Our customers run sorting and small assembly over conveyors, and they have no floor left beside the belt. I want a SCARA robot arm that hangs from the frame above the line: 550 mm reach, 6 kg payload. It has to reach the whole disc, including straight under its own mount. Plan on 300 a year, at a mid-market price.

At the tool we need 6.5 m/s when nearly empty and 4 m/s with the full 6 kg. Vertically, at least 125 mm of stroke at 1 m/s, and it must be able to press with 100 N. A part with 0.05 kg m² of inertia should make a quarter turn in 0.25 s. Repeat to 0.05 mm. The load mustn't drop when the power goes. Halls are dry and indoors.

It bolts under a 15 mm steel plate with a window 410 x 165 mm. Six M6 threads sit beside the window in two rows 180 mm apart, at 104.5 mm pitch, centred on it. There's 400 mm free above the plate's underside, and the raised tool face may hang at most 520 mm below it. Keep the footprint under the plate within 460 x 230 mm and the mass under 35 kg, so two people can lift it. Power is an ordinary 230 V socket, 1 kW. No floor cabinet, and no cables or hoses swinging outside the arm. The grippers need two 6 mm air tubes, one 4 mm tube and 16 signal wires. They bolt to four M4 on a 39 mm circle, with a 20 mm pilot and a 5 mm pin on a 31.5 mm circle.

The designer's answer:

**What the brief turns into**

Both arm joints turn about vertical axes, so gravity loads their bearings but not their motors. The hard case is swinging 6 kg at full reach with the tool lowered, because the payload then pulls outward far below the joints. The lift must raise about 7 kg (payload, shaft and flange), which is 69 N, and press with 100 N.

**Layout under and through the plate**

1. **Two equal links of 275 mm.** Links of 325 and 225 mm would also reach 550 mm, but leave a dead circle of 100 mm radius under the mount. Equal links reach the centre only if the forearm passes under the upper arm, so it hangs on a column. The price is depth and a longer lever on the elbow bearing.

2. **The controller stands above the mounting plate.** Below the plate it would be in the arm's sweep. A box 156 mm wide passes the 165 mm window. An upright sheet in its middle carries electronics on both faces.

**Shoulder and elbow**

3. **Strain wave reducers, 51:1.** One arcminute of backlash is 0.16 mm at 550 mm, so an ordinary planetary gear misses the repeatability target. Hollow units also let the cables through and contain the crossed roller bearings that carry the arm.

4. **Motors beside the axes, on belts.** A coaxial motor would block the cable way. Both are 400 W.
   - Shoulder: 28 to 36 teeth. 1.27 N m x 65.6 x 0.7 = 58 N m, against the size 25 gear's rated 39 N m.
   - Elbow: 28 to 28 teeth. 1.27 x 51 x 0.7 = 45 N m, against the size 20 gear's rated 25 N m.
   - The gears are therefore the limit, and the drives cap current at their peaks of 98 and 56 N m.
   - Only 7 mm separates upper arm and plate, so the 86 mm elbow motor hangs below the arm in a housing.

5. **Speed falls with load.** Top speeds of 450 and 640°/s give 7.85 x 0.55 + 11.17 x 0.275 = 7.4 m/s. At 65 % of that, the 6 kg sees about 49 m/s², or 295 N. At the tool face, about 0.49 m below the elbow bearing, this makes 145 N m; a payload whose centre hangs lower must move slower. With the forearm's own mass I estimate 180 of the allowed 187 N m. At the asked 4 m/s that falls to 180 x (4/4.8)² = 125 N m, which leaves room for a payload centre 0.3 m lower. At full speed the payload alone would make about 340 N m, so the controller slows heavy moves. At the shoulder the payload makes 295 N x 0.59 m = 174 N m, against 258; the arm's own share must still be added.

**Lift and roll on one shaft**

6. **A 20 mm ball screw spline with 20 mm lead.** A lift carriage with the roll motor on it would move more mass and need moving cables. Here both 100 W motors stay in the forearm.
   - Lift, 28 to 48 teeth: 0.32 x 48/28 x 2π/0.02 = 172 N before losses, rated 150 N.
   - Roll, 10.8:1 in two belts: rated 3.2 N m, peak 9.6 N m. One stage from an 18-tooth pulley would need a wheel of about 186 mm in a forearm about 100 mm wide.

7. **Two brakes hold the load.** The hanging 69 N asks 69 x 0.02/2π x 28/48 = 0.13 N m of the 0.5 N m lift brake. It also tries to turn the shaft down through the held ball nut, so the roll motor has a brake too. While the 24 V supply is on, a button under the forearm frees the lift by hand.

8. **Buffered stop rings** stand 3 mm beyond each end of the 140 mm stroke. Their lips sit in shaft grooves, so friction alone doesn't take the blow.

**Structure**

9. **Cored A356 sand castings for both links.** The upper arm bears the forearm's twist, so it is a closed box: walls 6 mm, floor and roof 8 mm. No floor opening lies under a roof opening wider than a screw or pin hole, except where a reducer closes it. Milling from solid can't make that hollow, and a die-casting tool is hard to justify at 300 a year.

10. **Column of 6061, 73 mm outside, 58 mm bore.** Even 180 N m bends it at only 8 MPa. The harness sets its size.

**Cables and air inside the joints**

11. **A free loop at the shoulder and a coil at the elbow.** The harness passes fixed tubes inside the spinning reducer shafts. At the shoulder, 225° over 0.745 m is 302° per metre, for cable rated 360°. In the column the lines form 2.5 turns or more. The forearm's nine lines part at in-line couplings in the upper arm.

**Electronics**

12. **Four like servo drives share one heat sink and a 120 mm fan.** A two-channel stop first ramps the axes down, then removes servo power and closes the brakes. The halls are dry, so open grilles will do.

**How the pieces are made**

- Base frame, upper arm, forearm: sand cast, heat-treated, then milled at their seats.
- Plate, motor mounts, belt guard: milled 6061.
- Column, hub, tubes: turned.
- Reducer and nut pulleys: sawn from toothed bar, bored and drilled, so no teeth are cut.
- Panels, chassis, fan brackets: laser-cut sheet, bent where needed.
- Elbow housing, forearm cover, spline cover: moulded PC-ABS, 2.5 mm walls, with draft. Their screws pull on brass bushes and go in dry, because threadlocker crazes the plastic.
- Stop rings, clamp cap: milled 42CrMo4.
- Bought: motors, reducers, screw spline, brake, belts, motor and countershaft pulleys, bearings, fans, supply and connectors.

**Order of assembly and service**

1. Fit the shoulder reducer, pulley, belt, deck and motor to the plate.
2. Set the populated chassis on the plate and lower the frame over it.
3. Build the upper arm. Hook the elbow belt over its pulley as the motor goes up, since it can't pass between shaft and guard afterwards. Screw the arm to the shoulder.
4. Thread the harness down, then fit hub, column and elbow housing.
5. Build the forearm on the bench. The lift belt goes on before the brake's standoffs.
6. Hang the forearm, thread its lines up through the elbow and join them.
7. Set the forearm belts' tension with the push screws, then fit covers and flange. The shoulder and elbow belts are set earlier, before box and housing close over them.
8. Test earth, insulation and both stop channels, and set zeros with marks and, with the upper arm's lids off, gauge pins.

The forearm cover comes off with the arm in place. The elbow belt can be changed with the column in place, after parting the forearm's lines.

**Check against the brief**

| Target | Verdict |
|---|---|
| 550 mm, full disc | Met; the folded forearm clears the elbow housing by nearly 9 mm |
| 6 kg payload | Met by calculation at 4 m/s: 125 of the elbow bearing's 187 N m; not yet shown at 4.8 m/s |
| 6.5 m/s light, 4 m/s loaded | Met by calculation: 7.4 and 4.8 m/s; the loaded case to be tested |
| 125 mm stroke, 1 m/s | Met: 140 mm, 1.1 m/s |
| Press 100 N | Met: 150 N rated |
| Quarter turn in 0.25 s | Met by calculation: 9.6/0.05 = 192 rad/s², so 0.18 s |
| Repeat to 0.05 mm | To be tested |
| Load held without power | Met at rest: brakes on lift and roll; how far a moving load runs on is to be tested |
| Plate, window, screws | Met: box 156 mm wide, about 386 mm long with its sockets; six M6 holes at 104.5 and 180 mm |
| 400 mm above, 520 mm below | Met: 352 and 464 mm |
| 460 x 230 mm footprint | Met: 412 x 200 mm |
| 35 kg | Met: 30 kg |
| 230 V, 1 kW | 230 V met; the draw is to be tested, since the motors alone are rated 1,000 W at their shafts. Losses come on top, so the controller must add pauses between moves to keep the mean draw within 1 kW, which may cost cycle time |
| No cabinet, no outside cables | Cabinet met; cables met only as far as the forearm's underside, and missed from there, where the gripper's own lines run outside. The hollow shaft can't take them, since at the top of its stroke it ends 4 mm under a cover that only just passes below the upper arm, so before release the buyer must accept them there |
| Gripper flange, air, 16 wires | Met: four M4 on 39 mm, 20 mm pilot, 5 mm pin hole on 31.5 mm; tubes of 6, 6 and 4 mm; 17 pins at the narrowest plug |
| Dry indoor halls | Met for moisture, as there is none to seal out; heat in box and elbow housing is to be tested |
| 300 a year | Processes chosen for it |
| Mid-market price | Not costed; parts and labour at 300 a year must be added up before release |

**Weak spots still open**

- The elbow bearing, and the shoulder gear at an estimated 95 of 98 N m, have almost no margin in the fastest loaded move. Unless weighed parts lower these estimates, the loaded limit must come down from 65 % of top speed toward the 54 % that gives 4 m/s.
- Shoulder and elbow have no hard stops or holding brakes. They must not be wound past their limits by hand, and only their shorted motors brake them if the mains fail. Past the limits, the motor leads and the earth cores in them can tear. Before release each joint needs a mechanical stop that leaves it its 450° of swing; whether one strong enough fits round the elbow's hub must still be checked. The model below still lacks these stops. The run-on without mains must be measured to place the line's guard.
- Lift and roll can't always both run at top speed: where their turns add, they ask about 6,400 rpm of a 6,000 rpm lift motor. There the controller must cap the lift at 1 m/s, which takes about 5,890 rpm.
- The I/O board has only eight inputs and eight outputs; the buyer must say whether they are enough.
- Reducer seats must be checked against the supplier's drawing before boring.
- Harness life is untested; both joints need a twisting endurance run first.

design.py (build123d, millimetres) builds the pieces and their assembly, and ends with product, the parts list, where each made piece names the folder of its shop programs. Its other words: bodies: what moves as one, the first standing still; joins: how the copies of a body hold; joints: a tree, each at 0 in the pose drawn; stops: copies that meet at the end of a range; couples: gears, screws, belts and cables; cables: drawn only; order: each copy with the way it comes from, and how far; show: about six seconds of the product at work; stands: false if it is held, hung or bolted down; mounted: what a wall, door or bench holds; yearly: how many are made in a year; spec: the ratings, loads, sizes and flows of such a product; drives: what moves each axis; tools: tool points with their payload; unit: two parts of one bought reducer or screw. Part 1 of 5:

FILE: design.py
"""Ceiling-mounted four-axis SCARA: 550 reach, 6 kg, with its controller in the base."""

import math
from functools import cache

from build123d import *


UP = (Align.CENTER, Align.CENTER, Align.MIN)
DOWN = (Align.CENTER, Align.CENTER, Align.MAX)
FLIP = Rot(180, 0, 0)


def tan(angle):
    return math.tan(math.radians(angle))


def ring(d, count, start=0, centre=(0, 0)):
    """Points evenly spaced on a circle."""
    turns = [math.radians(start + 360 * k / count) for k in range(count)]
    return [(centre[0] + d / 2 * math.cos(t), centre[1] + d / 2 * math.sin(t)) for t in turns]


def grid(dx, dy, centre=(0, 0)):
    """The four corners of a rectangle."""
    return [(centre[0] + i * dx / 2, centre[1] + j * dy / 2) for i, j in ((-1, -1), (1, -1), (1, 1), (-1, 1))]


def pairs(*points):
    """Points and their mirror images across the x axis."""
    return [(x, side * y) for x, y in points for side in (-1, 1)]


def belt_centres(pitch, teeth, first, second):
    """Centre distance at which a belt of so many teeth is taut on two pulleys."""
    step, centres = (first - second) * pitch / (2 * math.pi), teeth * pitch / 2
    for _ in range(30):
        lean = math.asin(step / centres)
        centres = (teeth * pitch - (first + second) * pitch / 2 - 2 * step * lean) / (2 * math.cos(lean))
    return centres


# ---- Axes and pose
LINK = 275
SWING, STROKE, ROLL = 225, 140, 720
OVERTRAVEL = 3  # from each end of the stroke to its buffer
ELBOW_POSE, ROLL_POSE = -5, 55

# ---- Fasteners and fits
PITCH = {3: 0.5, 4: 0.7, 5: 0.8, 6: 1}
CORE = {3: 2.5, 4: 3.3, 5: 4.2, 6: 5}
CLEAR = {3: 3.4, 4: 4.5, 5: 5.5, 6: 6.6}
COUNTERBORE = {3: 6, 4: 8, 5: 10, 6: 13}
CLINCH_HOLE, CLINCH_BODY = {3: 4.2, 4: 5.4, 5: 6.4}, {3: (6.3, 1.5), 4: (7.9, 2), 5: (8.7, 2)}
CAP_HEAD = {3: (5.5, 2.5), 4: (7, 3), 5: (8.5, 4)}  # ISO 4762: head, key
NUT = {3: (5.5, 2.4), 4: (7, 3.2), 5: (8, 4.7), 6: (10, 5.2)}  # ISO 4032: across flats, height
WASHER = {3: (3.2, 7, 0.5), 4: (4.3, 9, 0.8), 5: (5.3, 10, 1), 6: (6.4, 12, 1.6)}  # ISO 7089
LOCK_WASHER = (4.3, 8, 0.5)  # DIN 6797 A, for M4
SUNK_HEAD, SMALL_HEAD, CLOSE_HOLE = 6.72, 4.5, 3.2  # M3: ISO 10642; a small-head socket screw and its hole
LEAD_IN = 0.5
PILOT_PLAY = 0.03
DOWEL_D, DOWEL_L, DOWEL_SEAT = 4, 10, 3.97  # diamond locating pins: the m6 shank, and the reamer for the side it is pressed into
DOWEL_HEAD, DOWEL_LAND, DOWEL_RELIEF = 3.97, 1, 30  # their heads: over the two lands, width of a land, slope of the flats
SHEET_T, SHEET_GAP = 2.5, 0.25

# ---- Zero points, set with the harness untwisted; the lift touches off on its lower buffer
SHOULDER_ZERO, SHOULDER_ZERO_PIN = (-76, -26), (5, 8)  # a gauge pin goes up through the arm's roof into the plate: diameter, depth
ELBOW_ZERO, ELBOW_ZERO_PIN = ring(29, 1, 150), (3, 5)  # one goes through the tube bracket into the pulley, in the turn where the column's mark meets the housing's notch
ZERO_MARK, COLUMN_MARK_Z = 2, 150  # the roll's is a notch in the spline cover, which the flange's clamp step meets

# ---- Mounting plate
PLATE_Z, PLATE_L, PLATE_W, PLATE_T = 434, 412, 200, 29
PLATE_TOP = PLATE_Z + PLATE_T
BOX_X, BOX_L, BOX_W, BOX_H = 52.5, 373, 156, 309.5
NOTCH_L, NOTCH_DEPTH, NOTCH_RELIEF = 49, 11, 6
NOTCH_XS = [BOX_X + x for x in (-159.5, -49.5, 49.5, 159.5)]
PAD_H, PAD_W = 1, 21
PADS = [(a + NOTCH_L / 2, b - NOTCH_L / 2) for a, b in zip(NOTCH_XS, NOTCH_XS[1:])]
MOUNT_HOLES = pairs(*[((a + b) / 2, 90) for a, b in PADS])  # M6
MOUNT_DOWELS, MOUNT_DOWEL_D = pairs((BOX_X + 16, 90)), 6
PLATE_SINK = 7  # counterbores from below

# ---- Base frame, side panels and handles
FRAME_R, FRAME_WALL, FRAME_RIM, FRAME_DRAFT = 4.5, 5, 3, 1
RIB_W, RIB_H, FOOT_H = 9, 13, 16  # ribs that take the panel screws
FOOT_SCREWS = [(BOX_X + side * (BOX_L / 2 - 6.5), y) for side in (-1, 1) for y in (-50, 0, 50)]
SCREW_DX, SCREW_RISE, SCREW_LOW = 118.5, 305, -4.5
SCREW_XS = [BOX_X + (k - 1.5) * SCREW_DX for k in range(4)]
SCREW_ZS = [SCREW_LOW + k * SCREW_RISE / 3 for k in range(4)]
PLATE_SCREWS = [(x, SCREW_ZS[0]) for x in SCREW_XS]
FRAME_SCREWS = [(x, SCREW_ZS[3]) for x in SCREW_XS] + [(x, z) for x in (SCREW_XS[0], SCREW_XS[3]) for z in SCREW_ZS[1:3]]
CENTRE_SCREW = (43.5, 147.5)
PANEL_SCREWS = [*PLATE_SCREWS, *FRAME_SCREWS, CENTRE_SCREW]
PANEL_Y, PANEL_GAP, PANEL_R = BOX_W / 2 - SHEET_T, 0.5, 3
GRILLES = [(-36, 71.5), (141.5, 224)]
GRILLE_RINGS, GRILLE_PITCH, GRILLE_SLOT, GRILLE_SPOKES, GRILLE_SPOKE = 8, 8, 3, 8, 10
HANDLE_XS = [BOX_X - 149, BOX_X + 149]
HANDLE_D, HANDLE_SPAN, HANDLE_H, HANDLE_R, HANDLE_TAIL = 6, 116, 43, 9, 13
FERRULE_D, FERRULE_H = 8, 20
HANDLE_LEGS = pairs(*[(x, HANDLE_SPAN / 2) for x in HANDLE_XS])
HANDLE_LAND, HANDLE_WALL = (24, 28, 5), 4.5  # flats for ferrules and nuts: width, depth, end radius; the roof between them
LUG, LUG_HOLE, LUG_INSET = (16, 12, 10), 5, 11.7  # by which the casting is screwed to its fixture: reach from the outside, width, thickness
LUGS = [(BOX_X - BOX_L / 2, 50, 0), (BOX_X - BOX_L / 2, 250, 0), (BOX_X + BOX_L / 2, 21, 180), (BOX_X + BOX_L / 2, 262, 180), (-50, BOX_H, -90), (155, BOX_H, -90)]  # x, z, way inward

# ---- Connector panel: y across, z above the plate
PORT_X, PORT_T, PORT_Z = BOX_X + BOX_L / 2 - 1, 2, 135
PORT_PANEL, PORT_WINDOW = (140, 238), (112, 214)
PORT_SCREWS = [(y, PORT_Z + z) for y in (-64, 64) for z in (-112, 0, 112)]
DSUB = {"E": (25, 16.9, 19.3), "B": (47, 39, 41.3), "C": (63.5, 55.4, 57.7)}  # IEC 60807 shells: screw pitch, length of the nose and of the rear shell
DSUB_H, DSUB_REAR_H, DSUB_SIDE, DSUB_PLAY, DSUB_POST_Y = 8.4, 10.7, 10, (1.4, 0.8), -46
PORT_ROWS = [217 - k * 34.5 for k in range(4)]
IO_PORT, SAFETY_PORT, USER_PORT, SERIAL_PORT = [(DSUB_POST_Y + DSUB[shell][0] / 2, z) for shell, z in zip("CBBE", PORT_ROWS)]
SERIAL_PORTS = [SERIAL_PORT, (SERIAL_PORT[0] + 40, SERIAL_PORT[1])]
ROUND_PORT_D = 20
PENDANT_PORT, *NETWORK_PORTS = [(40, z) for z in PORT_ROWS[:3]]
AIR_PORTS = [(-44, 91 - k * 25) for k in range(3)]
AIR_TUBES, AIR_THREAD = (6, 6, 4), {6: 14, 4: 12}
INLET, INLET_CUT, INLET_SCREWS = (20, 58), (28, 48), 40  # IEC 60320 C14 with fuse and switch
PANEL_EARTH, JACK_HOLE = (-16, 42), 3.2

# ---- Chassis and what it carries: x along, z above the plate
CHASSIS_T, CHASSIS_FOOT, CHASSIS_R, POST_D = 2, 24, 2, 8
CHASSIS_X, CHASSIS_STEP, CHASSIS_H = (-116, 60, 206), 130, 292
MOTOR_BAY = (-48, 156)  # corner of the room to lift the shoulder motor out of its deck
CHASSIS_SCREWS = [(x, -14) for x in (80, 133, 186)]
CHASSIS_WAY = (135, 147, 110, 14)
BOARD_T, BOARD_LIFT, BOARD_INSET = 1.6, 8, 4.5
SINK_AT, SINK_L, SINK_H, SINK_BASE = (105, GRILLES[1][1]), 200, 122, 8
FINS, FIN_PITCH, FIN_T, FIN_H = 13, 10, 2, 24
SINK_SCREWS, SINK_WINDOW = grid(SINK_L - 8, 70, SINK_AT), (SINK_L - 16, 119)
DRIVE_BOARD, BUS_BOARD, CONTROL_BOARD, IO_BOARD = (88, 58), (112, 124), (130, 108), (120, 76)
DRIVES_AT = grid(DRIVE_BOARD[0] + 4, DRIVE_BOARD[1] + 2, SINK_AT)
BUS_AT, CONTROL_AT, IO_AT, SUPPLY_AT = (-56, 224), (133, 78), (133, 100), (-56, 225)
MODULE, MODULE_AT, MODULE_SCREWS, MODULE_ROWS, MODULE_HOLES, MODULE_ACCESS = (38, 21, 3.1), (-8, 5), 32, 27, (0.9, 1.6), 6
MODULE_PINS = ([-17 + 6 * k + 1.8 * j for k in range(3) for j in (0, 1)] + [1 + 1.8 * k for k in range(10)], [(k - 3) * 5.5 for k in range(7)])  # control row, power row
SUPPLY, SUPPLY_SCREWS = (97, 129, 30), (77, 105)
FILTER_AT, FILTER, FILTER_SCREWS = (160, 42), (56, 36, 28), 66
SURGE_AT, SURGE, SURGE_SCREWS = (92, 42), (26, 28, 22), 36
RESISTOR_AT, RESISTOR, RESISTOR_SCREWS = (135, 50), (70, 26, 16), 82
BATTERY_AT, BATTERY_D, BATTERY_L = (-20, 144), 14.5, 50
TIE_PITCH, TIE_W, TIE_LOOP, TIE_SLOT = 26, 2.5, 14.5, (3.5, 2.5)
EARTH_AT, BOND_AT, PLATE_EARTH = (196, 16), (176, 14), (208, 34)
CASE_W, CASE_H, CASE_LEG = CONTROL_BOARD[1] + 8, 20, 9
BRACKET_T, BRACKET_R = 1.5, 1.5
SHROUD_L, SHROUD_GAP, SHROUD_SCREWS, SHROUD_HOLE = 126, 4, 40, 106
FANS = {120: (25, 105, 4.3), 60: (15, 50, 4.3), 40: (10, 32, 3.5)}  # side: depth, screw pitch, hole
FAN_BRACKETS = {60: (74, 20, 40, 64, 3), 40: (28, 13, 44, 54, 4)}  # fan: height of its axis, foot, screw pitch, width, screw
SHOULDER_FAN, ELBOW_FAN = (-76, 55), (-3, 33.5)  # the elbow's from its motor's axis

# ---- Sockets on the boards: the middle of their pins and their turn
SOCKET_TOP, POWER_SOCKET_TOP, SOCKET_MOUTH = 12, 16, (9, 4.6)  # top entry; side entry, ahead of the pins and over the board's underside
DRIVE_SOCKETS = {"motor": (-19.5, -22, 0), "link": (14, -22, 0), "signal": (39, 9.8, 90), "encoder": (39, -10.5, 90)}
BUS_SOCKETS = {"mains": (34, -54, 0), "resistor": (-22, -55, 0), "link": (-47, -4, 90), "control": (33, 56, 0), "resistor switch": (13, 56, 0)}
CONTROL_SOCKETS = {"drives": (-14, 44, 180), "bus": (-55, 20, -90), "battery": (-44, 44, 180), "spare battery": (-35.2, 44, 180),
                   "io": (18, 44, 180), "loop": (45, 44, 180), "network 1": (55, 20, 90), "network 2": (55, -14, 90), "supply": (36, -44, 0), "brakes": (12, -44, 0),
                   **{f"fan {k + 1}": (-14 - 13 * k, -44, 0) for k in range(3)}}
IO_SOCKETS = {"controller": (54, 0, 90), "loop": (40, 32, 0), "field": (-53, -5, 0), "safety": (-26, 32, 0), "pendant": (8, 32, 0), "serial 1": (32, -32, 0), "serial 2": (8, -32, 0)}

# ---- Strain wave reducers: hat-type hollow units SHF-2UH, whose crossed rollers run on 85 and 70 circles and bear 258 and 187 N m of tilt
SHOULDER = dict(size=25, flange=115, race=110, thick=26, circle=102, screw=4, output=90, face=43.5, bolts=77, thread=7, pilot=60, nose=6, shaft=38, bore=29, stub=6, hub=33.5)
ELBOW = dict(size=20, flange=95, race=90, thick=25, circle=84, screw=3, output=75, face=39.5, bolts=62, thread=6, pilot=50, nose=7, shaft=30, bore=21, stub=5, hub=25.5)
REDUCER_RATIO = 51  # 50 to 1, with the flexspline held and the circular spline as the output
REDUCER_COVER, REDUCER_SCREWS, OUTPUT_SCREWS, INPUT_THREAD = 10.5, 12, 16, 6

# ---- Servo motors
LARGE = dict(side=60, flange=7, pilot=50, circle=70, screw=5, count=4, shaft=14, key=5)
SMALL = dict(side=40, flange=5, pilot=30, circle=46, screw=4, count=2, shaft=8, key=3)
ARM_MOTOR, LIFT_MOTOR, ROLL_MOTOR = (LARGE, 86, 30, (22, 17.5)), (SMALL, 68, 40, (32, 22.5)), (SMALL, 97, 40, (12, 20.5))  # frame, length, shaft, its key's length and middle
ENCODER_L, SOCKET_Y, SOCKET_BACK, SOCKET_H, PLUG = 18, 8, 28, 3, (8, 12, 14)
MOTOR_PLATE_T, SLIDE = 6, 4

# ---- Belts: teeth of the belt, the driven and the driving pulley, and width
TOOTH = {3: (0.38, 1.14, 0.85, 0.25, 0.9), 5: (0.57, 1.93, 1.44, 0.45, 1.1)}  # 3GT, 5GT: pitch line over the tips, tooth height, its crown radius, tip radius, back
FLANK, GROOVE_PLAY = 10, 0.05  # flare of each flank; room round the belt's tooth
SHOULDER_BELT, ELBOW_BELT = (5, 66, 36, 28, 9), (5, 66, 28, 28, 9)
LIFT_BELT, FIRST_BELT, SECOND_BELT = (3, 172, 48, 28, 15), (3, 90, 54, 18, 9), (3, 131, 72, 20, 25)
SHOULDER_C, ELBOW_C, LIFT_C, FIRST_C, SECOND_C = [belt_centres(*belt[:4]) for belt in (SHOULDER_BELT, ELBOW_BELT, LIFT_BELT, FIRST_BELT, SECOND_BELT)]
PULLEY_FLANGE, PULLEY_PLAY = 1.2, 0.8
SHOULDER_PULLEY_H, ELBOW_PULLEY_H, BELT_DROP = 14, 20.5, 5.5  # the belt's middle lies this far under the pulley's top
ARM_PULLEY_PILOT, ARM_PULLEY_WEB, ARM_PULLEY_HEADS, HEAD_SINK = 3.5, 7, 8, 3.2  # the recess for the heads is so much wider than their circle
BLOCK, BLOCK_SCREWS, BLOCK_GAP, BOLT_H, BOLT_L = (8, 20, 8), 12, 3, 3.5, 14
SHOULDER_BLOCK_Y, ELBOW_BLOCK_Y = -20, -41  # the key passes beside the cable tube and the elbow's reducer

# ---- Upper arm: origin on the shoulder axis, at its underside
ARM_Z, ARM_H, ARM_R = 367, 60, (56, 53.5)
ARM_WALL, ARM_FLOOR, ARM_ROOF, INNER_R = 6, 8, 8, 3
SCOOP = 1
ARM_SCOOP = [(-182, -1), (-125, -1), (-45, 21), (70, 21), (70, 61), (-15, 61)]
ARM_RIBS, ARM_RIB = (-65, -128), (5, 4)
ELBOW_RECESS, ELBOW_PAD, ELBOW_LAND, ELBOW_WAY = 3, (100, 13), 11, 58  # the reducer's seat; the thick floor over it, its milled height and its bore
TOP_HATCH, LOW_HATCH, PLUG_HATCH, HATCH_LEDGE = 76, 86, (-120, -68, 62), 8  # two diameters; ends and width
TOP_LID_SCREWS = ring(TOP_HATCH + 7, 4, 45, (-LINK, 0))
LOW_LID_SCREWS = [(LOW_HATCH / 2 + 3.5, 0), *pairs((0, LOW_HATCH / 2 + 3.5), (-72, PLUG_HATCH[2] / 2 + 3.5), (PLUG_HATCH[0] - 3.5, 18))]
ELBOW_MOTOR_X, ELBOW_MOTOR_Z = -LINK + ELBOW_C, 6
ARM_PLATE, ARM_PLATE_SCREWS = (-35, 31, 84), (28, 74)  # under the shoulder's motor
MOUNT, MOUNT_FEET, MOUNT_CHANNEL, MOUNT_R = (62, 69), (-31, 25, 94), 61, 6  # the elbow motor's bridge: its top, its feet's ends and width
MOTOR_NOTCH = (44, 28)  # way of that motor's leads through the floor: reach from its axis, width
TUBE_BRACKET_D, TUBE_BRACKET_H, TUBE_BRACKET_ROOM, TUBE_BRACKET_PILOT = 73, 21, (26, 15.5), 3  # room for the pulley and belt: radius, height
TUBE_POSTS = [ring(65, 1, turn)[0] for turn in (80, 180, 280)]
GUARD_X, GUARD, GUARD_WAY, GUARD_SCREWS = -185, (54, 60, 13.5), (46, 10.5), (40, 53)  # the channel's middle and size, its width and depth inside
GUARD_PAD = (50, 45, 8)
SHOULDER_TUBE, ELBOW_TUBE, TUBE_HEAD = (27.5, 25.5, 80), (20, 18.6, 77), 1.5  # outside, bore, length
TUBE_PLAY, TUBE_MOUTH = 0.05, 0.3  # gap for the retaining compound; chamfer of the lower mouth

# ---- Harness clips and in-line plugs
LARGE_CLIP, SMALL_CLIP, CLIP_W, CLIP_BAND, CLIP_TAB, CLIP_EAR = 19, 13, 9, 2.5, 1.6, 5  # DIN 3016 form 1: two bores; band with its rubber; from the loop to the screw
BOX_CLIP, ARM_CLIP, FORE_CLIP, FORE_CLIP_DROP = (103, -39), (-46, 17), (-32.5, 0), 6  # their screws
LINE_PLUG, USER_PLUG_D, USER_PLUG_L = (25, 10, 8.5), 14.5, 50  # either half of each passes the cable tubes
AIR_COUPLING = {6: (10.5, 32), 4: (8.5, 30)}
PLUG_SEATS = {"first air": (-105, -20, 29), "second air": (-110, -19, 41), "third air": (-110, -8.5, 40), "user": (-104, 15, 28),  # their middles in the upper arm
              "lift power": (-100, 2, 41), "roll power": (-100, -9, 28), "lift encoder": (-100, 2, 28), "roll encoder": (-100, 13, 42), "brakes": (-110, 24, 41)}

# ---- Shoulder drive
SHOULDER_TOP = ARM_Z + ARM_H + SHOULDER["face"]
SHOULDER_SEAT = SHOULDER_TOP - SHOULDER["thick"]
SHOULDER_RELIEF, SHOULDER_WAY = (SHOULDER["flange"] + 1, 3.5), SHOULDER["output"] + 2
DECK_LIFT, DECK_T, DECK = 26, 6, (-118, 48, 107)
DECK_Z = PLATE_TOP + DECK_LIFT
DECK_POSTS = pairs((-112, 48), (-52, 48), (42, 48))
DECK_WELL = 50

# ---- Elbow housing and column: origin on the elbow axis
WALL, WELL_D, WELL_FLOOR = 2.5, 7, 2.5  # mouldings
INSIDE_R = WALL / 2  # their inside corners
HOUSING_GATE, COVER_GATE, SKIRT_GATE = 10, 10, 4  # widths of the gates under their rims
GATE_POCKET = (4, 0.6)  # in the link that a rim meets, for the gate's vestige: width, depth
BUSH_D, BUSH_FLANGE, BUSH_HOLE = 4.2, (6.6, 0.5), 4.4  # compression limiters, as long as the wells' floors are thick
NOSE_SLEEVE = (5, 8.4, 2.7)  # the countersunk one: its hole, its head, its length
HOUSING_R, HOUSING_L, HOUSING_CORNER, HOUSING_DRAFT, HOUSING_BEVEL = 54.5, 142, 25, 1.5, 7
HOUSING_SIDE = [(-62, -50, 0), (-40, -61, 30), (26, -61, 45), (69, -87.5, 45), (128, -87.5, 24), (146, -52, 0)]  # x, z, radius
HOUSING_FACET = (25, 52)
HOUSING_PILLARS, HOUSING_PILLAR_H = pairs((55, 22), (126, 39)), 60
HOUSING_FLOOR = SHEET_GAP - HOUSING_PILLAR_H - WELL_FLOOR  # it hangs on its pillars alone, with a gap at its rim
HOUSING_VENTS, HOUSING_VENT = [(x, 0) for x in range(84, 112, 6)], (3, 44)
COLUMN_D, COLUMN_GAP = 73, 2
COLUMN_BORE, COLUMN_FOOT, LINER = 58, (54, 16), (0.5, 154.5)  # the foot's bore and height; the liner's wall and length
COLUMN_SPIGOT, COLUMN_BOLTS = (57, 3), ring(65, 6, 30)
COLUMN_HUB, COLUMN_FLANGE_T, COLUMN_PILOT = (90, 10), 5, (72, 2)
HUB_BOLTS, HUB_DOWEL = ring(82, 12), ring(82, 1, 15)
ELBOW_TOP = ARM_Z + ELBOW_RECESS

# ---- Forearm: origin on the elbow axis, at its underside, with the tool axis toward -x
FORE_Z, FORE_H, FORE_R = 82, 70, (52, 49)
FORE_SCOOP = [(-245, -1), (-190, -1), (0, 19), (70, 19), (70, 71), (0, 71)]
FORE_WALL, FORE_DECK, FORE_LEDGE, FORE_FLOOR, FORE_FLOOR_X = 5, 7, 7, 14, -215
BELLY_HATCH = (39, 192)
BELLY_SCREWS = [(42.5, 0), *pairs((-30, 42.5), (-115, 42.5), (-195.5, 26))]
COLUMN_L = ELBOW_TOP - ELBOW["face"] - COLUMN_HUB[1] - FORE_Z - FORE_H
TOOL = (-LINK, 0)
MOTOR_Y = 22  # motors, countershaft and their seats
COUNTER = (-LINK + SECOND_C, 0)
LIFT_AT = (-LINK + math.sqrt(LIFT_C**2 - MOTOR_Y**2), -MOTOR_Y)
ROLL_AT = (COUNTER[0] + math.sqrt(FIRST_C**2 - MOTOR_Y**2), MOTOR_Y)
WRIST_PLATE = [(-111, 1), (-54, 1), (-54, 34.5), (-37, 34.5), (-37, 45), (-111, 45)]
WRIST_SCREWS = [(-104, 8), (-104, 39.5), (-44, 39.5)]
LIFT_FOOT_H, LIFT_FEET, LIFT_STEP_Y = 14, (-97.5, -51), -14
LIFT_WELL, ROLL_WELL, CABLE_WAY = (-98, -50, -44, 0), 31, (-54, -42, -8, 33.5)
ROLL_CUP, ROLL_CUP_ROOM, ROLL_CUP_LIP, ROLL_WINDOW = (30, 32), (25, 23), 18, 16  # under the roll motor's plate: diameter and depth, outside and round the pulley; height of the belt's window
ROLL_BEARING = (8, 22, 7)  # 608, 3.4 kN
WRIST_BLOCKS = pairs((WRIST_PLATE[0][0] - BLOCK_GAP - BLOCK[0] / 2, 34))
COUNTER_FLANGE, COUNTER_SCREWS, COUNTER_WELL = (40, 62, 6), grid(26, 50), 38
COUNTER_BLOCK = (COUNTER[0] - COUNTER_FLANGE[0] / 2 - BLOCK_GAP - BLOCK[0] / 2, 0)
COUNTER_SPIGOT, COUNTER_BOSS, COUNTER_LIP, KEEPER_CIRCLE = (37, 8), (44, 19), (28, 2), 37  # the boss is as wide as the spigot, and longer toward the keepers
BEARING, BEARING_GAP, SLEEVE = (12, 32, 10), 5, (16, 3)  # 6201, 7.3 kN; the belts put 0.6 kN on the lower one
COUNTER_D, COUNTER_FIT, COUNTER_SLIP, COUNTER_SEAT_L = 10, 0.01, 0.02, 24  # ground k5 under the bearings, turned under size for the pulleys
COUNTER_HEAD, COUNTER_L, COUNTER_KEY = (16, 2), 67.5, (3, 32, 46)  # key: width, length, its middle under the head
BRAKE_D, BRAKE_L, BRAKE_CIRCLE, BRAKE_LIFT = 46, 25, 40, 22
BRAKE_POSTS = ring(BRAKE_CIRCLE, 3, 174)
USER_OUTLET, BUTTON_AT, BUTTON_D = (-143, -26), (-97, 12), 19
AIR_OUTLETS = [(-8, y) for y in (-22, 0, 22)]

# ---- Ball screw spline: heights above the forearm's underside, nuts
SHAFT_D, SHAFT_BORE, SHAFT_LEAD, SHAFT_Z, SHAFT_L = 20, 14, 20, -76, 341
SPLINE = dict(flange=72, ring=56, circle=64, end=43.5, hub=34, tail=36, seat=11, low=-23, high=40)
BALL = dict(flange=64, ring=48, circle=56, end=36, hub=29, tail=36, seat=80, low=57, high=105)
NUT_FLANGE, NUT_RING, SPLINE_HOLE = 6, 15, 42
NUT_BALL, NUT_BALLS, NUT_ROWS, NUT_GAP, NUT_CAGE = 3, 20, 12, 1.6, 0.8  # support bearing: ball, balls a row, pitch of its two rows, gap, cage
BRACKET_D, BRACKET_SPIGOT, BRACKET_SCREWS = 92.4, (75, 3), ring(84, 4, 45)
SPLINE_PULLEY, SPLINE_BELL, BALL_PULLEY = (22, 27), (58, 11), (92, 19)  # bottom, height; bell round the outer ring
PULLEY_BORE = 21
FIRST_Z, SECOND_Z, LIFT_Z = 55.5, 35.5, 100.5  # middles of the belts
STOP_D, STOP_H, STOP_GAP, STOP_SCREW_Y, STOP_SEAT = 34, 8, 0.5, 13.3, 5
STOP_LIP, STOP_GROOVE = (18.8, 3), (18.6, 3.1)  # diameter, height: each ring's lip lies in a groove of the shaft
BUFFER_D, BUFFER_T = 30, 3
STOP_ZS = [SPLINE["low"] - OVERTRAVEL - BUFFER_T - STOP_H, sum(BALL_PULLEY) + OVERTRAVEL + STROKE + BUFFER_T]

# ---- Tool flange: origin on its face
FLANGE_D, FLANGE_T, HUB_D, FLANGE_H, FLANGE_SEAT = 45, 10, 34, 31, 6
FLANGE_HOLES, FLANGE_FLUTE = ring(39, 4, 45), 7
TOOL_PILOT, TOOL_PIN, TOOL_PIN_AT = (20, 4), (5, 6), ring(31.5, 1)  # H7, diameter and depth, as ISO 9409-1-31.5; the pin is in line with the key
CAP_H, CAP_W, CAP_GAP, CAP_SEAT, CAP_R, CAP_SCREW_Y, CAP_THREAD = 13, 24, 1, 6, 16, 13, 6
CAP_HOLE, CAP_HEAD_ROOM = 5.2, 9
TOOL_KEY = (4, 12, 15)  # width, length, its middle over the shaft's end

# ---- Forearm cover: origin on the elbow axis, at its rim
COVER_H, COVER_STEP, COVER_SKIRT, COVER_DRAFT, COVER_LEAN, COVER_EDGE = 201.5, 118.5, 22, 1, 8.6, 4
COVER_BACK, COVER_RAMP, COVER_BEND = (-22, -31), (-129, -243), 20
COVER_FACET, COVER_FLARE = -190, 11
COVER_PILLARS, COVER_PILLAR_H, COVER_NOSE_SCREW = pairs((-116, 12)), 110, 6

# ---- Spline cover: origin on the tool axis, at its rim
SKIRT_R, SKIRT_TAIL, SKIRT_H, SKIRT_LEAN = (27, 35.5), 36, 14, 20
NOSE = [(25, -14), (21.5, -22), (21.25, -44)]
SKIRT_SCREWS = pairs((-20, 21), (37, 20.5))


# ======== Features that many pieces share
def above(points, z):
    """Places for holes or screws that go down from a face at z."""
    return [Pos(x, y, z) for x, y in points]


def below(points, z):
    """Places for holes or screws that go up from a face at z."""
    return [Pos(x, y, z) * FLIP for x, y in points]


def near(x, z, y):
    """A place on an upright face that looks toward -y."""
    return Plane((x, y, z), (1, 0, 0), (0, -1, 0)).location


def far(x, z, y):
    """A place on an upright face that looks toward +y."""
    return Plane((x, y, z), (-1, 0, 0), (0, 1, 0)).location


def rear(y, z, x):
    """A place on an upright face that looks toward +x."""
    return Plane((x, y, z), (0, 1, 0), (1, 0, 0)).location


def front(y, z, x):
    """A place on an upright face that looks toward -x."""
    return Plane((x, y, z), (0, -1, 0), (-1, 0, 0)).location


def shifted(points, centre):
    return [(x + centre[0], y + centre[1]) for x, y in points]


def drill(places, d, depth, lead=0):
    """Round holes, with a 45 degree lead-in or countersink."""
    with Locations(*places):
        Cylinder(d / 2, depth, align=DOWN, mode=Mode.SUBTRACT)
        if lead:
            Cone(d / 2, d / 2 + lead, lead, align=DOWN, mode=Mode.SUBTRACT)


def tap(places, size, depth, blind=True):
    """Metric threads; a blind one is drilled three pitches deeper."""
    drill(places, size, depth)
    if blind:
        drill(places, CORE[size], depth + 3 * PITCH[size])


def countersink(places):
    drill(places, CLEAR[3], SHEET_T, (SUNK_HEAD - CLEAR[3]) / 2)


def slots(points, size, z, depth):
    """Slots along x in which a drive slides to tension its belt."""
    with BuildSketch(Plane.XY.offset(z)) as cuts:
        with Locations(*points):
            SlotCenterToCenter(SLIDE, CLEAR[size])
    extrude(cuts.sketch, -depth, mode=Mode.SUBTRACT)


def turned(*corners):
    """Adds a body of revolution about z, from its (radius, z) corners."""
    with BuildSketch(Plane.XZ) as half:
        Polygon(*corners, align=None)
    revolve(half.sketch, Axis.Z)


def link_outline(first, second, length=LINK):
    """Two circles, at the origin and at -length, and their tangents."""
    sine = (first - second) / length
    cosine = math.sqrt(1 - sine**2)
    (ax, ay), (bx, by) = (-first * sine, first * cosine), (-length - second * sine, second * cosine)
    with BuildSketch() as outline:
        with BuildLine():
            Line((ax, ay), (bx, by))
            ThreePointArc((bx, by), (-length - second, 0), (bx, -by))
            Line((bx, -by), (ax, -ay))
            ThreePointArc((ax, -ay), (first, 0), (ax, ay))
        make_face()
    return outline.sketch


def hatch(size, grow=0):
    """An opening that is round about the origin and runs toward -x."""
    radius, reach = size[0] + grow, size[1] + grow
    with BuildSketch() as outline:
        Circle(radius)
        Rectangle(reach, 2 * radius, align=(Align.MAX, Align.CENTER))
        fillet(outline.vertices().group_by(Axis.X)[0], 11 + grow)
    return outline.sketch


def rounded(corners):
    """A polygon from (x, y, radius) corners."""
    with BuildSketch() as outline:
        Polygon(*[c[:2] for c in corners], align=None)
        for x, y, radius in corners:
            if radius:
                fillet(outline.vertices().sort_by_distance((x, y, 0))[0], radius)
    face = outline.sketch.face()
    return face if face.normal_at().Z > 0 else -face


def window(x0, x1, y0, y1, radius):
    return rounded([(x0, y0, radius), (x1, y0, radius), (x1, y1, radius), (x0, y1, radius)])


def inset(line, distance):
    """An open line of (x, y, radius) corners, moved to its left."""
    ways = [(Vector(*b[:2]) - Vector(*a[:2])).normalized() for a, b in zip(line, line[1:])]
    moved = []
    for (x, y, radius), a, b in zip(line, [ways[0], *ways], [*ways, ways[-1]]):
        step = Vector(-a.Y - b.Y, a.X + b.X) * (distance / (1 + a.dot(b)))
        moved.append((x + step.X, y + step.Y, radius and radius - math.copysign(distance, a.cross(b).Z)))
    return moved


def flange(plane, length, leg, t, radius):
    """Adds a right-angle bend and its leg. The plane stands on the sheet's underside where the bend begins, x outward and y up."""
    with BuildSketch(plane) as section:
        with Locations((0, radius + t)):
            Circle(radius + t)
            Circle(radius, mode=Mode.SUBTRACT)
        Rectangle(radius + t, radius + t, align=Align.MIN, mode=Mode.INTERSECT)
        with Locations((radius, radius + t)):
            Rectangle(t, leg - radius - t, align=Align.MIN)
    extrude(section.sketch, length / 2, both=True)


def edge_plane(x, y, side):
    """Where a flange begins on the edge that looks toward side * y."""
    return Plane((x, y, 0), (0, side, 0), (side, 0, 0))


def tip_radius(pitch, teeth):
    return teeth * pitch / (2 * math.pi) - TOOTH[pitch][0]


@cache
def toothed(pitch, teeth):
    """The section of GT pulley bar: round-bottomed grooves with flared flanks and rounded tips."""
    tips, (_, height, crown, edge, _) = tip_radius(pitch, teeth), TOOTH[pitch]
    apex = tips - height + crown - (crown + GROOVE_PLAY) / math.sin(math.radians(FLANK))
    mouth = (tips + 1 - apex) * tan(FLANK)
    groove = rounded([(apex, 0, crown + GROOVE_PLAY), (tips + 1, -mouth, 0), (tips + 1, mouth, 0)])
    with BuildSketch() as rim:
        Circle(tips)
        with PolarLocations(0, teeth):
            add(groove, mode=Mode.SUBTRACT)
        fillet([v for v in rim.vertices() if math.hypot(v.X, v.Y) > tips - 0.01], edge)
    return rim.sketch


def corners_of(board, centre=(0, 0)):
    return grid(board[0] - 2 * BOARD_INSET, board[1] - 2 * BOARD_INSET, centre)


def either_side(pitch, centre=(0, 0)):
    return ring(pitch, 2, 0, centre)


def motor_screws(frame, centre=(0, 0), start=135):
    return ring(frame["circle"], frame["count"], start, centre)


def fan_holes(size):
    return grid(FANS[size][1], FANS[size][1])


def block_screws(centre):
    return ring(BLOCK_SCREWS, 2, 90, centre)


def dowel_of(unit):
    """The dowel that clocks a reducer's output, between two of its screws."""
    return ring(unit["bolts"], 1, 180 / OUTPUT_SCREWS)


def across(points, z):
    """Places for diamond pins that stand on a face at z: their lands lie across the way to the pilot at the origin."""
    return [Pos(x, y, z) * Rot(0, 0, math.degrees(math.atan2(y, x))) for x, y in points]


def bracket_screws(size, centre=(0, 0)):
    """The foot screws of a fan bracket whose wall begins at centre and whose foot points to +y."""
    return either_side(FAN_BRACKETS[size][2], (centre[0], centre[1] + FAN_BRACKETS[size][1] - 4.5))


SHOULDER_BLOCK = (-SHOULDER_C - ARM_PLATE[0] + BLOCK_GAP + BLOCK[0] / 2, SHOULDER_BLOCK_Y)
ELBOW_BLOCK = (ELBOW_MOTOR_X + MOUNT_FEET[0] - BLOCK_GAP - BLOCK[0] / 2, ELBOW_BLOCK_Y)
MOUNT_SCREWS = pairs(*bracket_screws(40, ELBOW_FAN))  # two of them also hold the fan's bracket
LIFT_SCREWS = [(x, -y) for x, y in WRIST_SCREWS]


# ======== Base
def notches():
    """Room for the side panels' tabs"""
    with BuildSketch() as cuts:
        with Locations(*pairs(*[(x, PANEL_Y + PLATE_W / 4) for x in NOTCH_XS])):
            Rectangle(NOTCH_L, PLATE_W / 2)
        with Locations(*pairs(*[(x, PANEL_Y + NOTCH_RELIEF / 2) for x in NOTCH_XS])):
            SlotCenterToCenter(NOTCH_L, NOTCH_RELIEF)
    return cuts.sketch


def pad_outlines():
    """Raised lands between the notches, by which the robot hangs."""
    with BuildSketch() as pads:
        for a, b in PADS:
            with Locations(*pairs(((a + b) / 2, (PLATE_W - PAD_W) / 2))):
                Rectangle(b - a, PAD_W)
    return pads.sketch


def make_mounting_plate():
    seat = SHOULDER_SEAT - PLATE_Z
    with BuildPart() as plate:
        with Locations((BOX_X, 0)):
            Box(PLATE_L, PLATE_W, PLATE_T, align=UP)
        extrude(Pos(0, 0, PLATE_T) * pad_outlines(), PAD_H)
        extrude(Pos(0, 0, PLATE_T - NOTCH_DEPTH) * notches(), NOTCH_DEPTH + PAD_H, dir=(0, 0, 1), mode=Mode.SUBTRACT)
        tap([side(x, PLATE_T + z, y) for x, z in PLATE_SCREWS for side, y in ((near, -PANEL_Y), (far, PANEL_Y))], 3, 8)
        # The reducer is let in from above and rests on a ledge; zero pin
        drill(above([(0, 0)], PLATE_T), *SHOULDER_RELIEF)
        drill(above([(0, 0)], PLATE_T - SHOULDER_RELIEF[1]), SHOULDER["race"], PLATE_T - SHOULDER_RELIEF[1] - seat, LEAD_IN)
        drill(above([(0, 0)], seat), SHOULDER_WAY, seat)
        tap(above(ring(SHOULDER["circle"], REDUCER_SCREWS), seat), 4, seat, blind=False)
        drill(below([SHOULDER_ZERO], 0), *SHOULDER_ZERO_PIN)
        # Holes for mounting, frame and chassis
        for points, size in ((MOUNT_HOLES, 6), (FOOT_SCREWS + CHASSIS_SCREWS, 5)):
            drill(below(points, 0), COUNTERBORE[size], PLATE_SINK)
            drill(below(points, 0), CLEAR[size], PLATE_T + PAD_H)
        drill(above(MOUNT_DOWELS, PLATE_T + PAD_H), MOUNT_DOWEL_D, PLATE_T + PAD_H)
        tap(above(DECK_POSTS, PLATE_T), 5, 10)
        tap(above([PLATE_EARTH], PLATE_T), 4, 10)
        tap(above(bracket_screws(60, SHOULDER_FAN) + either_side(RESISTOR_SCREWS, RESISTOR_AT) + [BOX_CLIP], PLATE_T), 3, 8)
    return plate.part


LUG_PLACES = [near(x, z, 0) * Rot(0, 0, way) for x, z, way in LUGS]
LUG_SCREWS = [place * Pos(LUG_INSET, 0, LUG[2] / 2) for place in LUG_PLACES]


def frame_casting(stock=0):
    """The frame as cast: an arch, drafted from its middle, with a rib for each pair of panel screws and six clamping lugs."""
    crown = BOX_W / 2 * tan(FRAME_DRAFT)
    half, top, wall, rib, width = BOX_L / 2 + crown, BOX_H + crown, FRAME_WALL + 2 * crown, RIB_H + 2 * crown, RIB_W / 2 + crown
    root, tip, corner = 3, 2 + crown, RIB_H + 2 * crown + 1
    inside = [(half - rib, -10, 0), (half - rib, FOOT_H, tip), (half - wall, FOOT_H, root)]
    for z in SCREW_ZS[1:3]:
        inside += [(half - wall, z - width, root), (half - rib, z - width, tip), (half - rib, z + width, tip), (half - wall, z + width, root)]
    inside += [(half - wall, top - corner, root), (half - corner, top - corner, tip), (half - corner, top - wall, root)]
    x = SCREW_DX / 2
    inside += [(x + width, top - wall, root), (x + width, top - rib, tip), (x - width, top - rib, tip), (x - width, top - wall, root)]
    right = [(half, top, FRAME_R + crown), (half, -10, 0), *inside]
    section = Pos(BOX_X, 0) * rounded(right + [(-x, z, r) for x, z, r in right[::-1]])
    with BuildPart() as frame:
        extrude(Plane.XZ * section, BOX_W / 2 + stock, both=True, taper=FRAME_DRAFT)
        for place in LUG_PLACES:
            extrude(place * window(1, LUG[0], -LUG[1] / 2, LUG[1] / 2, 3), LUG[2] / 2, both=True, taper=2 * FRAME_DRAFT)
    return frame.part


def frame_rebate():
    half = BOX_L / 2 - FRAME_RIM
    return window(BOX_X - half, BOX_X + half, -20, BOX_H - FRAME_RIM, PANEL_R + PANEL_GAP)


def port_window(size, radius):
    return window(-size[0] / 2, size[0] / 2, PORT_Z - size[1] / 2, PORT_Z + size[1] / 2, radius)


def port_recess():
    """Seat and window of the connector panel; a core forms both"""
    with BuildPart() as recess:
        extrude(Plane.YZ.offset(PORT_X) * port_window([v + 2 for v in PORT_PANEL], 7), 5)
        extrude(Plane.YZ.offset(PORT_X) * port_window(PORT_WINDOW, 7), -RIB_H - 2)
    return recess.part


def handle_land(x, low):
    width, _, radius = HANDLE_LAND
    return window(x - width / 2, x + width / 2, low, low + 12, radius)


def make_base_frame():
    with BuildPart() as frame:
        add(frame_casting())
        split(bisect_by=Plane.XY)
        for side in (-1, 1):
            face = Plane.XZ.offset(side * BOX_W / 2)
            extrude(face * frame_rebate(), -side * SHEET_T, mode=Mode.SUBTRACT)
            for x in HANDLE_XS:
                for low in (BOX_H - HANDLE_WALL - 12, BOX_H):
                    extrude(face * handle_land(x, low), -side * HANDLE_LAND[1], mode=Mode.SUBTRACT)
        tap([side(x, z, y) for x, z in FRAME_SCREWS for side, y in ((near, -PANEL_Y), (far, PANEL_Y))], 3, 8)
        tap(below(FOOT_SCREWS, 0), 5, 10)
        drill(LUG_SCREWS, LUG_HOLE, LUG[2])
        drill(above(HANDLE_LEGS, BOX_H), CLEAR[HANDLE_D], HANDLE_WALL)
        add(port_recess(), mode=Mode.SUBTRACT)
        tap([rear(y, z, PORT_X) for y, z in PORT_SCREWS], 3, FRAME_WALL, blind=False)
    return frame.part


@cache
def grille():
    """Rings of arc slots between eight spokes."""
    sector = 360 / GRILLE_SPOKES
    with BuildSketch() as fan:
        for radius in [GRILLE_PITCH * k for k in range(2, GRILLE_RINGS + 1)]:
            start = math.degrees(math.asin(GRILLE_SPOKE / 2 / radius))
            SlotArc(Edge.make_circle(radius, start_angle=start, end_angle=sector - start), GRILLE_SLOT)
        with Locations(*ring(2 * GRILLE_PITCH, 1, sector / 2)):
            Circle(GRILLE_SLOT / 2)
    with BuildSketch() as whole:
        with PolarLocations(0, GRILLE_SPOKES):
            add(fan.sketch)
        Circle(GRILLE_SLOT / 2)
    return whole.sketch


@cache
def panel_blank():
    half, low, high = BOX_L / 2 - FRAME_RIM - PANEL_GAP, PANEL_GAP - NOTCH_DEPTH, PAD_H + PANEL_GAP / 2
    top, edge = BOX_H - FRAME_RIM - PANEL_GAP, []
    for a, b in PADS:  # the tabs between these reach into the plate's notches
        edge += [(a - PANEL_GAP, low, 0.5), (a - PANEL_GAP, high, 0.5), (b + PANEL_GAP, high, 0.5), (b + PANEL_GAP, low, 0.5)]
    with BuildSketch() as blank:
        add(rounded([(BOX_X - half, top, PANEL_R), (BOX_X - half, low, PANEL_R), *edge, (BOX_X + half, low, PANEL_R), (BOX_X + half, top, PANEL_R)]))
        with Locations(*GRILLES):
            add(grille(), mode=Mode.SUBTRACT)
    return blank.sketch


def make_near_panel():
    return lid(panel_blank(), above(PANEL_SCREWS, SHEET_T))


def make_far_panel():
    return lid(panel_blank(), below(PANEL_SCREWS, 0))


def make_handle():
    half, top = HANDLE_SPAN / 2, HANDLE_H - HANDLE_D / 2
    with BuildPart() as handle:
        with BuildLine() as path:
            FilletPolyline((0, -half, -HANDLE_TAIL), (0, -half, top), (0, half, top), (0, half, -HANDLE_TAIL), radius=HANDLE_R)
        with BuildSketch(Plane((0, -half, -HANDLE_TAIL))):
            Circle(HANDLE_D / 2)
        sweep(path=path.wire())
    return handle.part


def make_ferrule():
    with BuildPart() as ferrule:
        Cylinder(FERRULE_D / 2, FERRULE_H, align=UP)
        tap(above([(0, 0)], FERRULE_H), HANDLE_D, FERRULE_H, blind=False)
    return ferrule.part


def dsub_shape(length, height):
    """A D that is length across at its widest."""
    radius = height / 4
    wide = length / 2 - radius + radius / tan(45 - DSUB_SIDE / 2)
    narrow = wide - height * tan(DSUB_SIDE)
    return rounded([(-wide, height / 2, radius), (-narrow, -height / 2, radius), (narrow, -height / 2, radius), (wide, height / 2, radius)])


def dsub_cut(shell):
    """It passes the rear shell, and runs out into the holes of the two jack posts."""
    pitch, _, length = DSUB[shell]
    with BuildSketch() as cut:
        add(dsub_shape(length + DSUB_PLAY[0], DSUB_REAR_H + DSUB_PLAY[1]))
        SlotCenterToCenter(pitch, JACK_HOLE)
    return cut.sketch


DSUB_PORTS = [("C", IO_PORT), ("B", SAFETY_PORT), ("B", USER_PORT), *[("E", at) for at in SERIAL_PORTS]]
JACK_POSTS = [p for shell, at in DSUB_PORTS for p in either_side(DSUB[shell][0], at)]


def port_face():
    with BuildSketch() as face:
        add(port_window(PORT_PANEL, 6))
        for shell, at in DSUB_PORTS:
            add(Pos(at) * dsub_cut(shell), mode=Mode.SUBTRACT)
        with Locations(PENDANT_PORT, *NETWORK_PORTS):
            Circle(ROUND_PORT_D / 2 + 0.2, mode=Mode.SUBTRACT)
        for at, tube in zip(AIR_PORTS, AIR_TUBES):
            with Locations(at):
                Circle(AIR_THREAD[tube] / 2 + 0.2, mode=Mode.SUBTRACT)
        with Locations(INLET):
            RectangleRounded(*INLET_CUT, 2, mode=Mode.SUBTRACT)
        for points, d in ((PORT_SCREWS, CLEAR[3]), (either_side(INLET_SCREWS, INLET), CLINCH_HOLE[3]), ([PANEL_EARTH], 4)):
            with Locations(*points):
                Circle(d / 2, mode=Mode.SUBTRACT)
    return face.sketch


def make_connector_panel():
    """On the box's rear end"""
    with BuildPart() as panel:
        extrude(port_face(), PORT_T)
    return panel.part


CHASSIS_STANDOFFS = {"near": corners_of(CONTROL_BOARD, CONTROL_AT), "far": corners_of(BUS_BOARD, BUS_AT) + corners_of(IO_BOARD, IO_AT)}
CHASSIS_NUTS = either_side(FILTER_SCREWS, FILTER_AT) + either_side(SURGE_SCREWS, SURGE_AT)

def chassis_face():
    """The chassis's upright part, down to where its foot's bend begins."""
    (left, step, right), low = CHASSIS_X, CHASSIS_T + CHASSIS_R
    with BuildSketch() as face:
        add(rounded([(step, low, 0), (right, low, 0), (right, CHASSIS_H, 5), (left, CHASSIS_H, 5), (left, MOTOR_BAY[1], 5), (*MOTOR_BAY, 10), (MOTOR_BAY[0], CHASSIS_STEP, 5),
                     (step, CHASSIS_STEP, 20)]))
        with Locations(SINK_AT):
            RectangleRounded(*SINK_WINDOW, 3, mode=Mode.SUBTRACT)
        with Locations(CHASSIS_WAY[:2]):
            SlotOverall(*CHASSIS_WAY[2:], mode=Mode.SUBTRACT)
        with Locations(*grid(TIE_PITCH, TIE_LOOP + 1, BATTERY_AT)):
            Rectangle(*TIE_SLOT, mode=Mode.SUBTRACT)
        for points, d in ((SINK_SCREWS, CLEAR[4]), ([CENTRE_SCREW, *grid(*SUPPLY_SCREWS, SUPPLY_AT)], CLEAR[3]), ([EARTH_AT, BOND_AT], CLINCH_HOLE[4]),
                          (CHASSIS_STANDOFFS["near"] + CHASSIS_STANDOFFS["far"] + CHASSIS_NUTS, CLINCH_HOLE[3])):
            with Locations(*points):
                Circle(d / 2, mode=Mode.SUBTRACT)
    return face.sketch


def make_chassis():
    """Stands in the middle of the box and carries the electronics on both faces"""
    _, step, right = CHASSIS_X
    with BuildPart() as chassis:
        extrude(chassis_face(), CHASSIS_T)
        flange(edge_plane((step + right) / 2, CHASSIS_T + CHASSIS_R, -1), right - step, CHASSIS_FOOT, CHASSIS_T, CHASSIS_R)
        drill([near(x, CHASSIS_T / 2 - y, 0) for x, y in CHASSIS_SCREWS], CLINCH_HOLE[5], CHASSIS_T)
    return chassis.part


POST_L = PANEL_Y - CHASSIS_T / 2


def make_centre_post():
    """Ties the chassis to a side panel's middle screw"""
    with BuildPart() as post:
        Cylinder(POST_D / 2, POST_L, align=UP)
        tap([*above([(0, 0)], POST_L), *below([(0, 0)], 0)], 3, 9)
    return post.part


def on_board(points, centre):
    """Points of a board on the chassis's far face, in the chassis's x and z."""
    return [(centre[0] - x, centre[1] + y) for x, y in points]


SINK_TAPS = [p for at in DRIVES_AT for p in on_board(corners_of(DRIVE_BOARD) + either_side(MODULE_SCREWS, MODULE_AT), at)]
SHROUD_XS = [x for x, _ in either_side(SHROUD_SCREWS)]


def sink_section():
    with BuildSketch() as section:
        Rectangle(SINK_H, SINK_BASE, align=(Align.CENTER, Align.MIN))
        with Locations((0, SINK_BASE)):
            with GridLocations(FIN_PITCH, 0, FINS, 1):
                Rectangle(FIN_T, FIN_H, align=(Align.CENTER, Align.MIN))
    return section.sketch


def sink_threads():
    """Places, size and length of its threads: drives, chassis, shroud."""
    back = [-v for v in SINK_AT]
    edges = [side(x + GRILLES[1][0] - SINK_AT[0], SINK_BASE / 2, y) for x in SHROUD_XS for side, y in ((near, -SINK_H / 2), (far, SINK_H / 2))]
    return [(below(shifted(SINK_TAPS, back), 0), 3, SINK_BASE + 1), (below(shifted(SINK_SCREWS, back), 0), 4, SINK_BASE + 1.5), (edges, 3, 8)]


def make_heat_sink():
    """Extruded; the four power modules are screwed to its back"""
    with BuildPart() as sink:
        extrude(Plane.YZ * sink_section(), SINK_L / 2, both=True)
        for places, size, length in sink_threads():
            tap(places, size, length)
    return sink.part


SHROUD_DEPTH = SINK_BASE + FIN_H + SHROUD_GAP + BRACKET_T


def make_fan_shroud():
    """Carries the large fan and leads its air along the fins to the supply"""
    half = SINK_H / 2 - BRACKET_R
    with BuildPart() as shroud:
        Box(SHROUD_L, 2 * half, BRACKET_T, align=UP)
        for side in (-1, 1):
            flange(edge_plane(0, side * half, side), SHROUD_L, SHROUD_DEPTH, BRACKET_T, BRACKET_R)
        drill(above([(0, 0)], BRACKET_T), SHROUD_HOLE, BRACKET_T)
        drill(above(fan_holes(120), BRACKET_T), CLINCH_HOLE[3], BRACKET_T)
        drill([side(x, SHROUD_DEPTH - SINK_BASE / 2, way * (SINK_H / 2 + BRACKET_T)) for x in SHROUD_XS for side, way in ((near, -1), (far, 1))], CLEAR[3], BRACKET_T)
    return shroud.part


def fan_bracket_face(size):
    half, top, low = FAN_BRACKETS[size][3] / 2, size / 2 + 2, BRACKET_T + BRACKET_R - FAN_BRACKETS[size][0]
    with BuildSketch() as face:
        add(rounded([(-half, low, 0), (half, low, 0), (half, top, 4), (-half, top, 4)]))
        Circle(size / 2 - 2, mode=Mode.SUBTRACT)
        with Locations(*fan_holes(size)):
            Circle(CLINCH_HOLE[3] / 2, mode=Mode.SUBTRACT)
    return face.sketch


def fan_bracket(size):
    height, foot, _, width, screw = FAN_BRACKETS[size]
    with BuildPart() as bracket:
        extrude(fan_bracket_face(size), BRACKET_T)
        flange(edge_plane(0, BRACKET_T + BRACKET_R - height, -1), width, foot, BRACKET_T, BRACKET_R)
        drill([near(x, z, -height) for x, z in bracket_screws(size)], CLEAR[screw], BRACKET_T)
    return bracket.part


def make_shoulder_fan_bracket():
    return fan_bracket(60)


def make_elbow_fan_bracket():
    return fan_bracket(40)


def case_face():
    with BuildSketch() as face:
        Rectangle(CONTROL_BOARD[0], CASE_W)
        with GridLocations(10, 44, 10, 2):
            SlotOverall(34, 4, rotation=90, mode=Mode.SUBTRACT)
        with Locations(*corners_of(CONTROL_BOARD)):
            Circle(CLEAR[3] / 2, mode=Mode.SUBTRACT)
    return face.sketch


def make_controller_case():
    """A vented shield over the controller board"""
    with BuildPart() as case:
        extrude(case_face(), BRACKET_T)
        for side in (-1, 1):
            flange(edge_plane(0, side * CASE_W / 2, side), CONTROL_BOARD[0], CASE_LEG, BRACKET_T, BRACKET_R)
    return case.part


BOARD_R, BOARD_HOLE = 2, 3.2


def board(size):
    with BuildPart() as bare:
        with BuildSketch():
            RectangleRounded(*size, BOARD_R)
        extrude(amount=BOARD_T)
        drill(above(corners_of(size), BOARD_T), BOARD_HOLE, BOARD_T)
    return bare.part


def make_drive_board():
    """With holes for its power module's pins, and over that module's screws"""
    with BuildPart() as bare:
        add(board(DRIVE_BOARD))
        for side, pins, d in zip((1, -1), MODULE_PINS, MODULE_HOLES):
            drill(above(shifted([(x, side * MODULE_ROWS / 2) for x in pins], MODULE_AT), BOARD_T), d, BOARD_T)
        drill(above(either_side(MODULE_SCREWS, MODULE_AT), BOARD_T), MODULE_ACCESS, BOARD_T)
    return bare.part


def make_bus_board():
    return board(BUS_BOARD)


def make_controller_board():
    return board(CONTROL_BOARD)


def make_io_board():
    return board(IO_BOARD)


# ======== Upper arm, elbow and forearm
def link_skin(radii, height, scoop):
    """A link's outside, with the wedge-shaped recess that runs round its inboard end."""
    with BuildPart() as recess:
        extrude(link_outline(radii[0] + 2, radii[1] + 2), 2 * height, both=True)
        extrude(link_outline(radii[0] - SCOOP, radii[1] - SCOOP), 2 * height, both=True, mode=Mode.SUBTRACT)
        with BuildSketch(Plane.XZ):
            Polygon(*scoop, align=None)
        extrude(amount=2 * radii[0], both=True, mode=Mode.INTERSECT)
    with BuildPart() as link:
        extrude(link_outline(*radii), height)
        add(recess.part, mode=Mode.SUBTRACT)
    return link.part


def top_hatch(grow=0):
    with BuildSketch() as outline:
        with Locations((-LINK, 0)):
            Circle(TOP_HATCH / 2 + grow)
    return outline.sketch


def low_hatches(grow=0):
    """One under the shoulder's screws, one under the harness's plugs; grown, they run together into the outline of their lid."""
    start, end, width = PLUG_HATCH
    with BuildSketch() as outline:
        Circle(LOW_HATCH / 2 + grow)
        add(window(start - grow, 0 if grow else end, -width / 2 - grow, width / 2 + grow, 11 + grow))
    return outline.sketch


def gate_pocket(place, gate):
    """Cuts room for a gate's vestige into a face, along the rim of the moulding that lies on it."""
    with BuildSketch(place) as pocket:
        SlotCenterToCenter(gate, GATE_POCKET[0], rotation=90)
    extrude(pocket.sketch, -GATE_POCKET[1], mode=Mode.SUBTRACT)


HOUSING_GATE_AT = Pos(HOUSING_L - WALL / 2 - LINK, 0) * FLIP
COVER_GATE_AT = Pos(WALL / 2 - FORE_R[1] - LINK, 0, FORE_H)
SKIRT_GATE_AT = Pos(SKIRT_TAIL + SKIRT_R[0] - WALL / 2 - LINK, 0) * FLIP


def upper_arm_room():
    """The cored hollow, with a ring rib at each end of the plugs' hatch and a thick floor over the elbow's reducer and tension block"""
    with BuildPart() as room:
        extrude(Pos(0, 0, ARM_FLOOR) * link_outline(*[r - ARM_WALL for r in ARM_R]), ARM_H - ARM_FLOOR - ARM_ROOF)
        fillet(room.edges().group_by(Axis.Z)[0] + room.edges().group_by(Axis.Z)[-1], INNER_R)
        with BuildSketch(*[Plane.YZ.offset(x) for x in ARM_RIBS]):
            with Locations((0, (ARM_H + ARM_FLOOR - ARM_ROOF) / 2)):
                Rectangle(2 * ARM_R[0], ARM_H)
                RectangleRounded(2 * (ARM_R[1] - ARM_WALL - ARM_RIB[1]), ARM_H - ARM_FLOOR - ARM_ROOF - 2 * ARM_RIB[1], 8, mode=Mode.SUBTRACT)
        extrude(amount=ARM_RIB[0] / 2, both=True, mode=Mode.SUBTRACT)
        drill(below([(-LINK, 0)], 0), *ELBOW_PAD)
        extrude(window(-LINK, ELBOW_BLOCK[0] + BLOCK[0] / 2, -ARM_R[0], ELBOW_BLOCK[1] + BLOCK[1] / 2, INNER_R), ELBOW_PAD[1], mode=Mode.SUBTRACT)
    return room.part


def motor_well():
    """Room for the elbow motor's mount to slide, and a notch for the motor's leads."""
    with BuildSketch() as well:
        with Locations((ELBOW_MOTOR_X, 0)):
            RectangleRounded(MOUNT[0] + SLIDE + 1, MOUNT[1] + 1, MOUNT_R)
        add(window(ELBOW_MOTOR_X, ELBOW_MOTOR_X + MOTOR_NOTCH[0], -MOTOR_NOTCH[1] / 2, MOTOR_NOTCH[1] / 2, MOUNT_R))
    return well.sketch
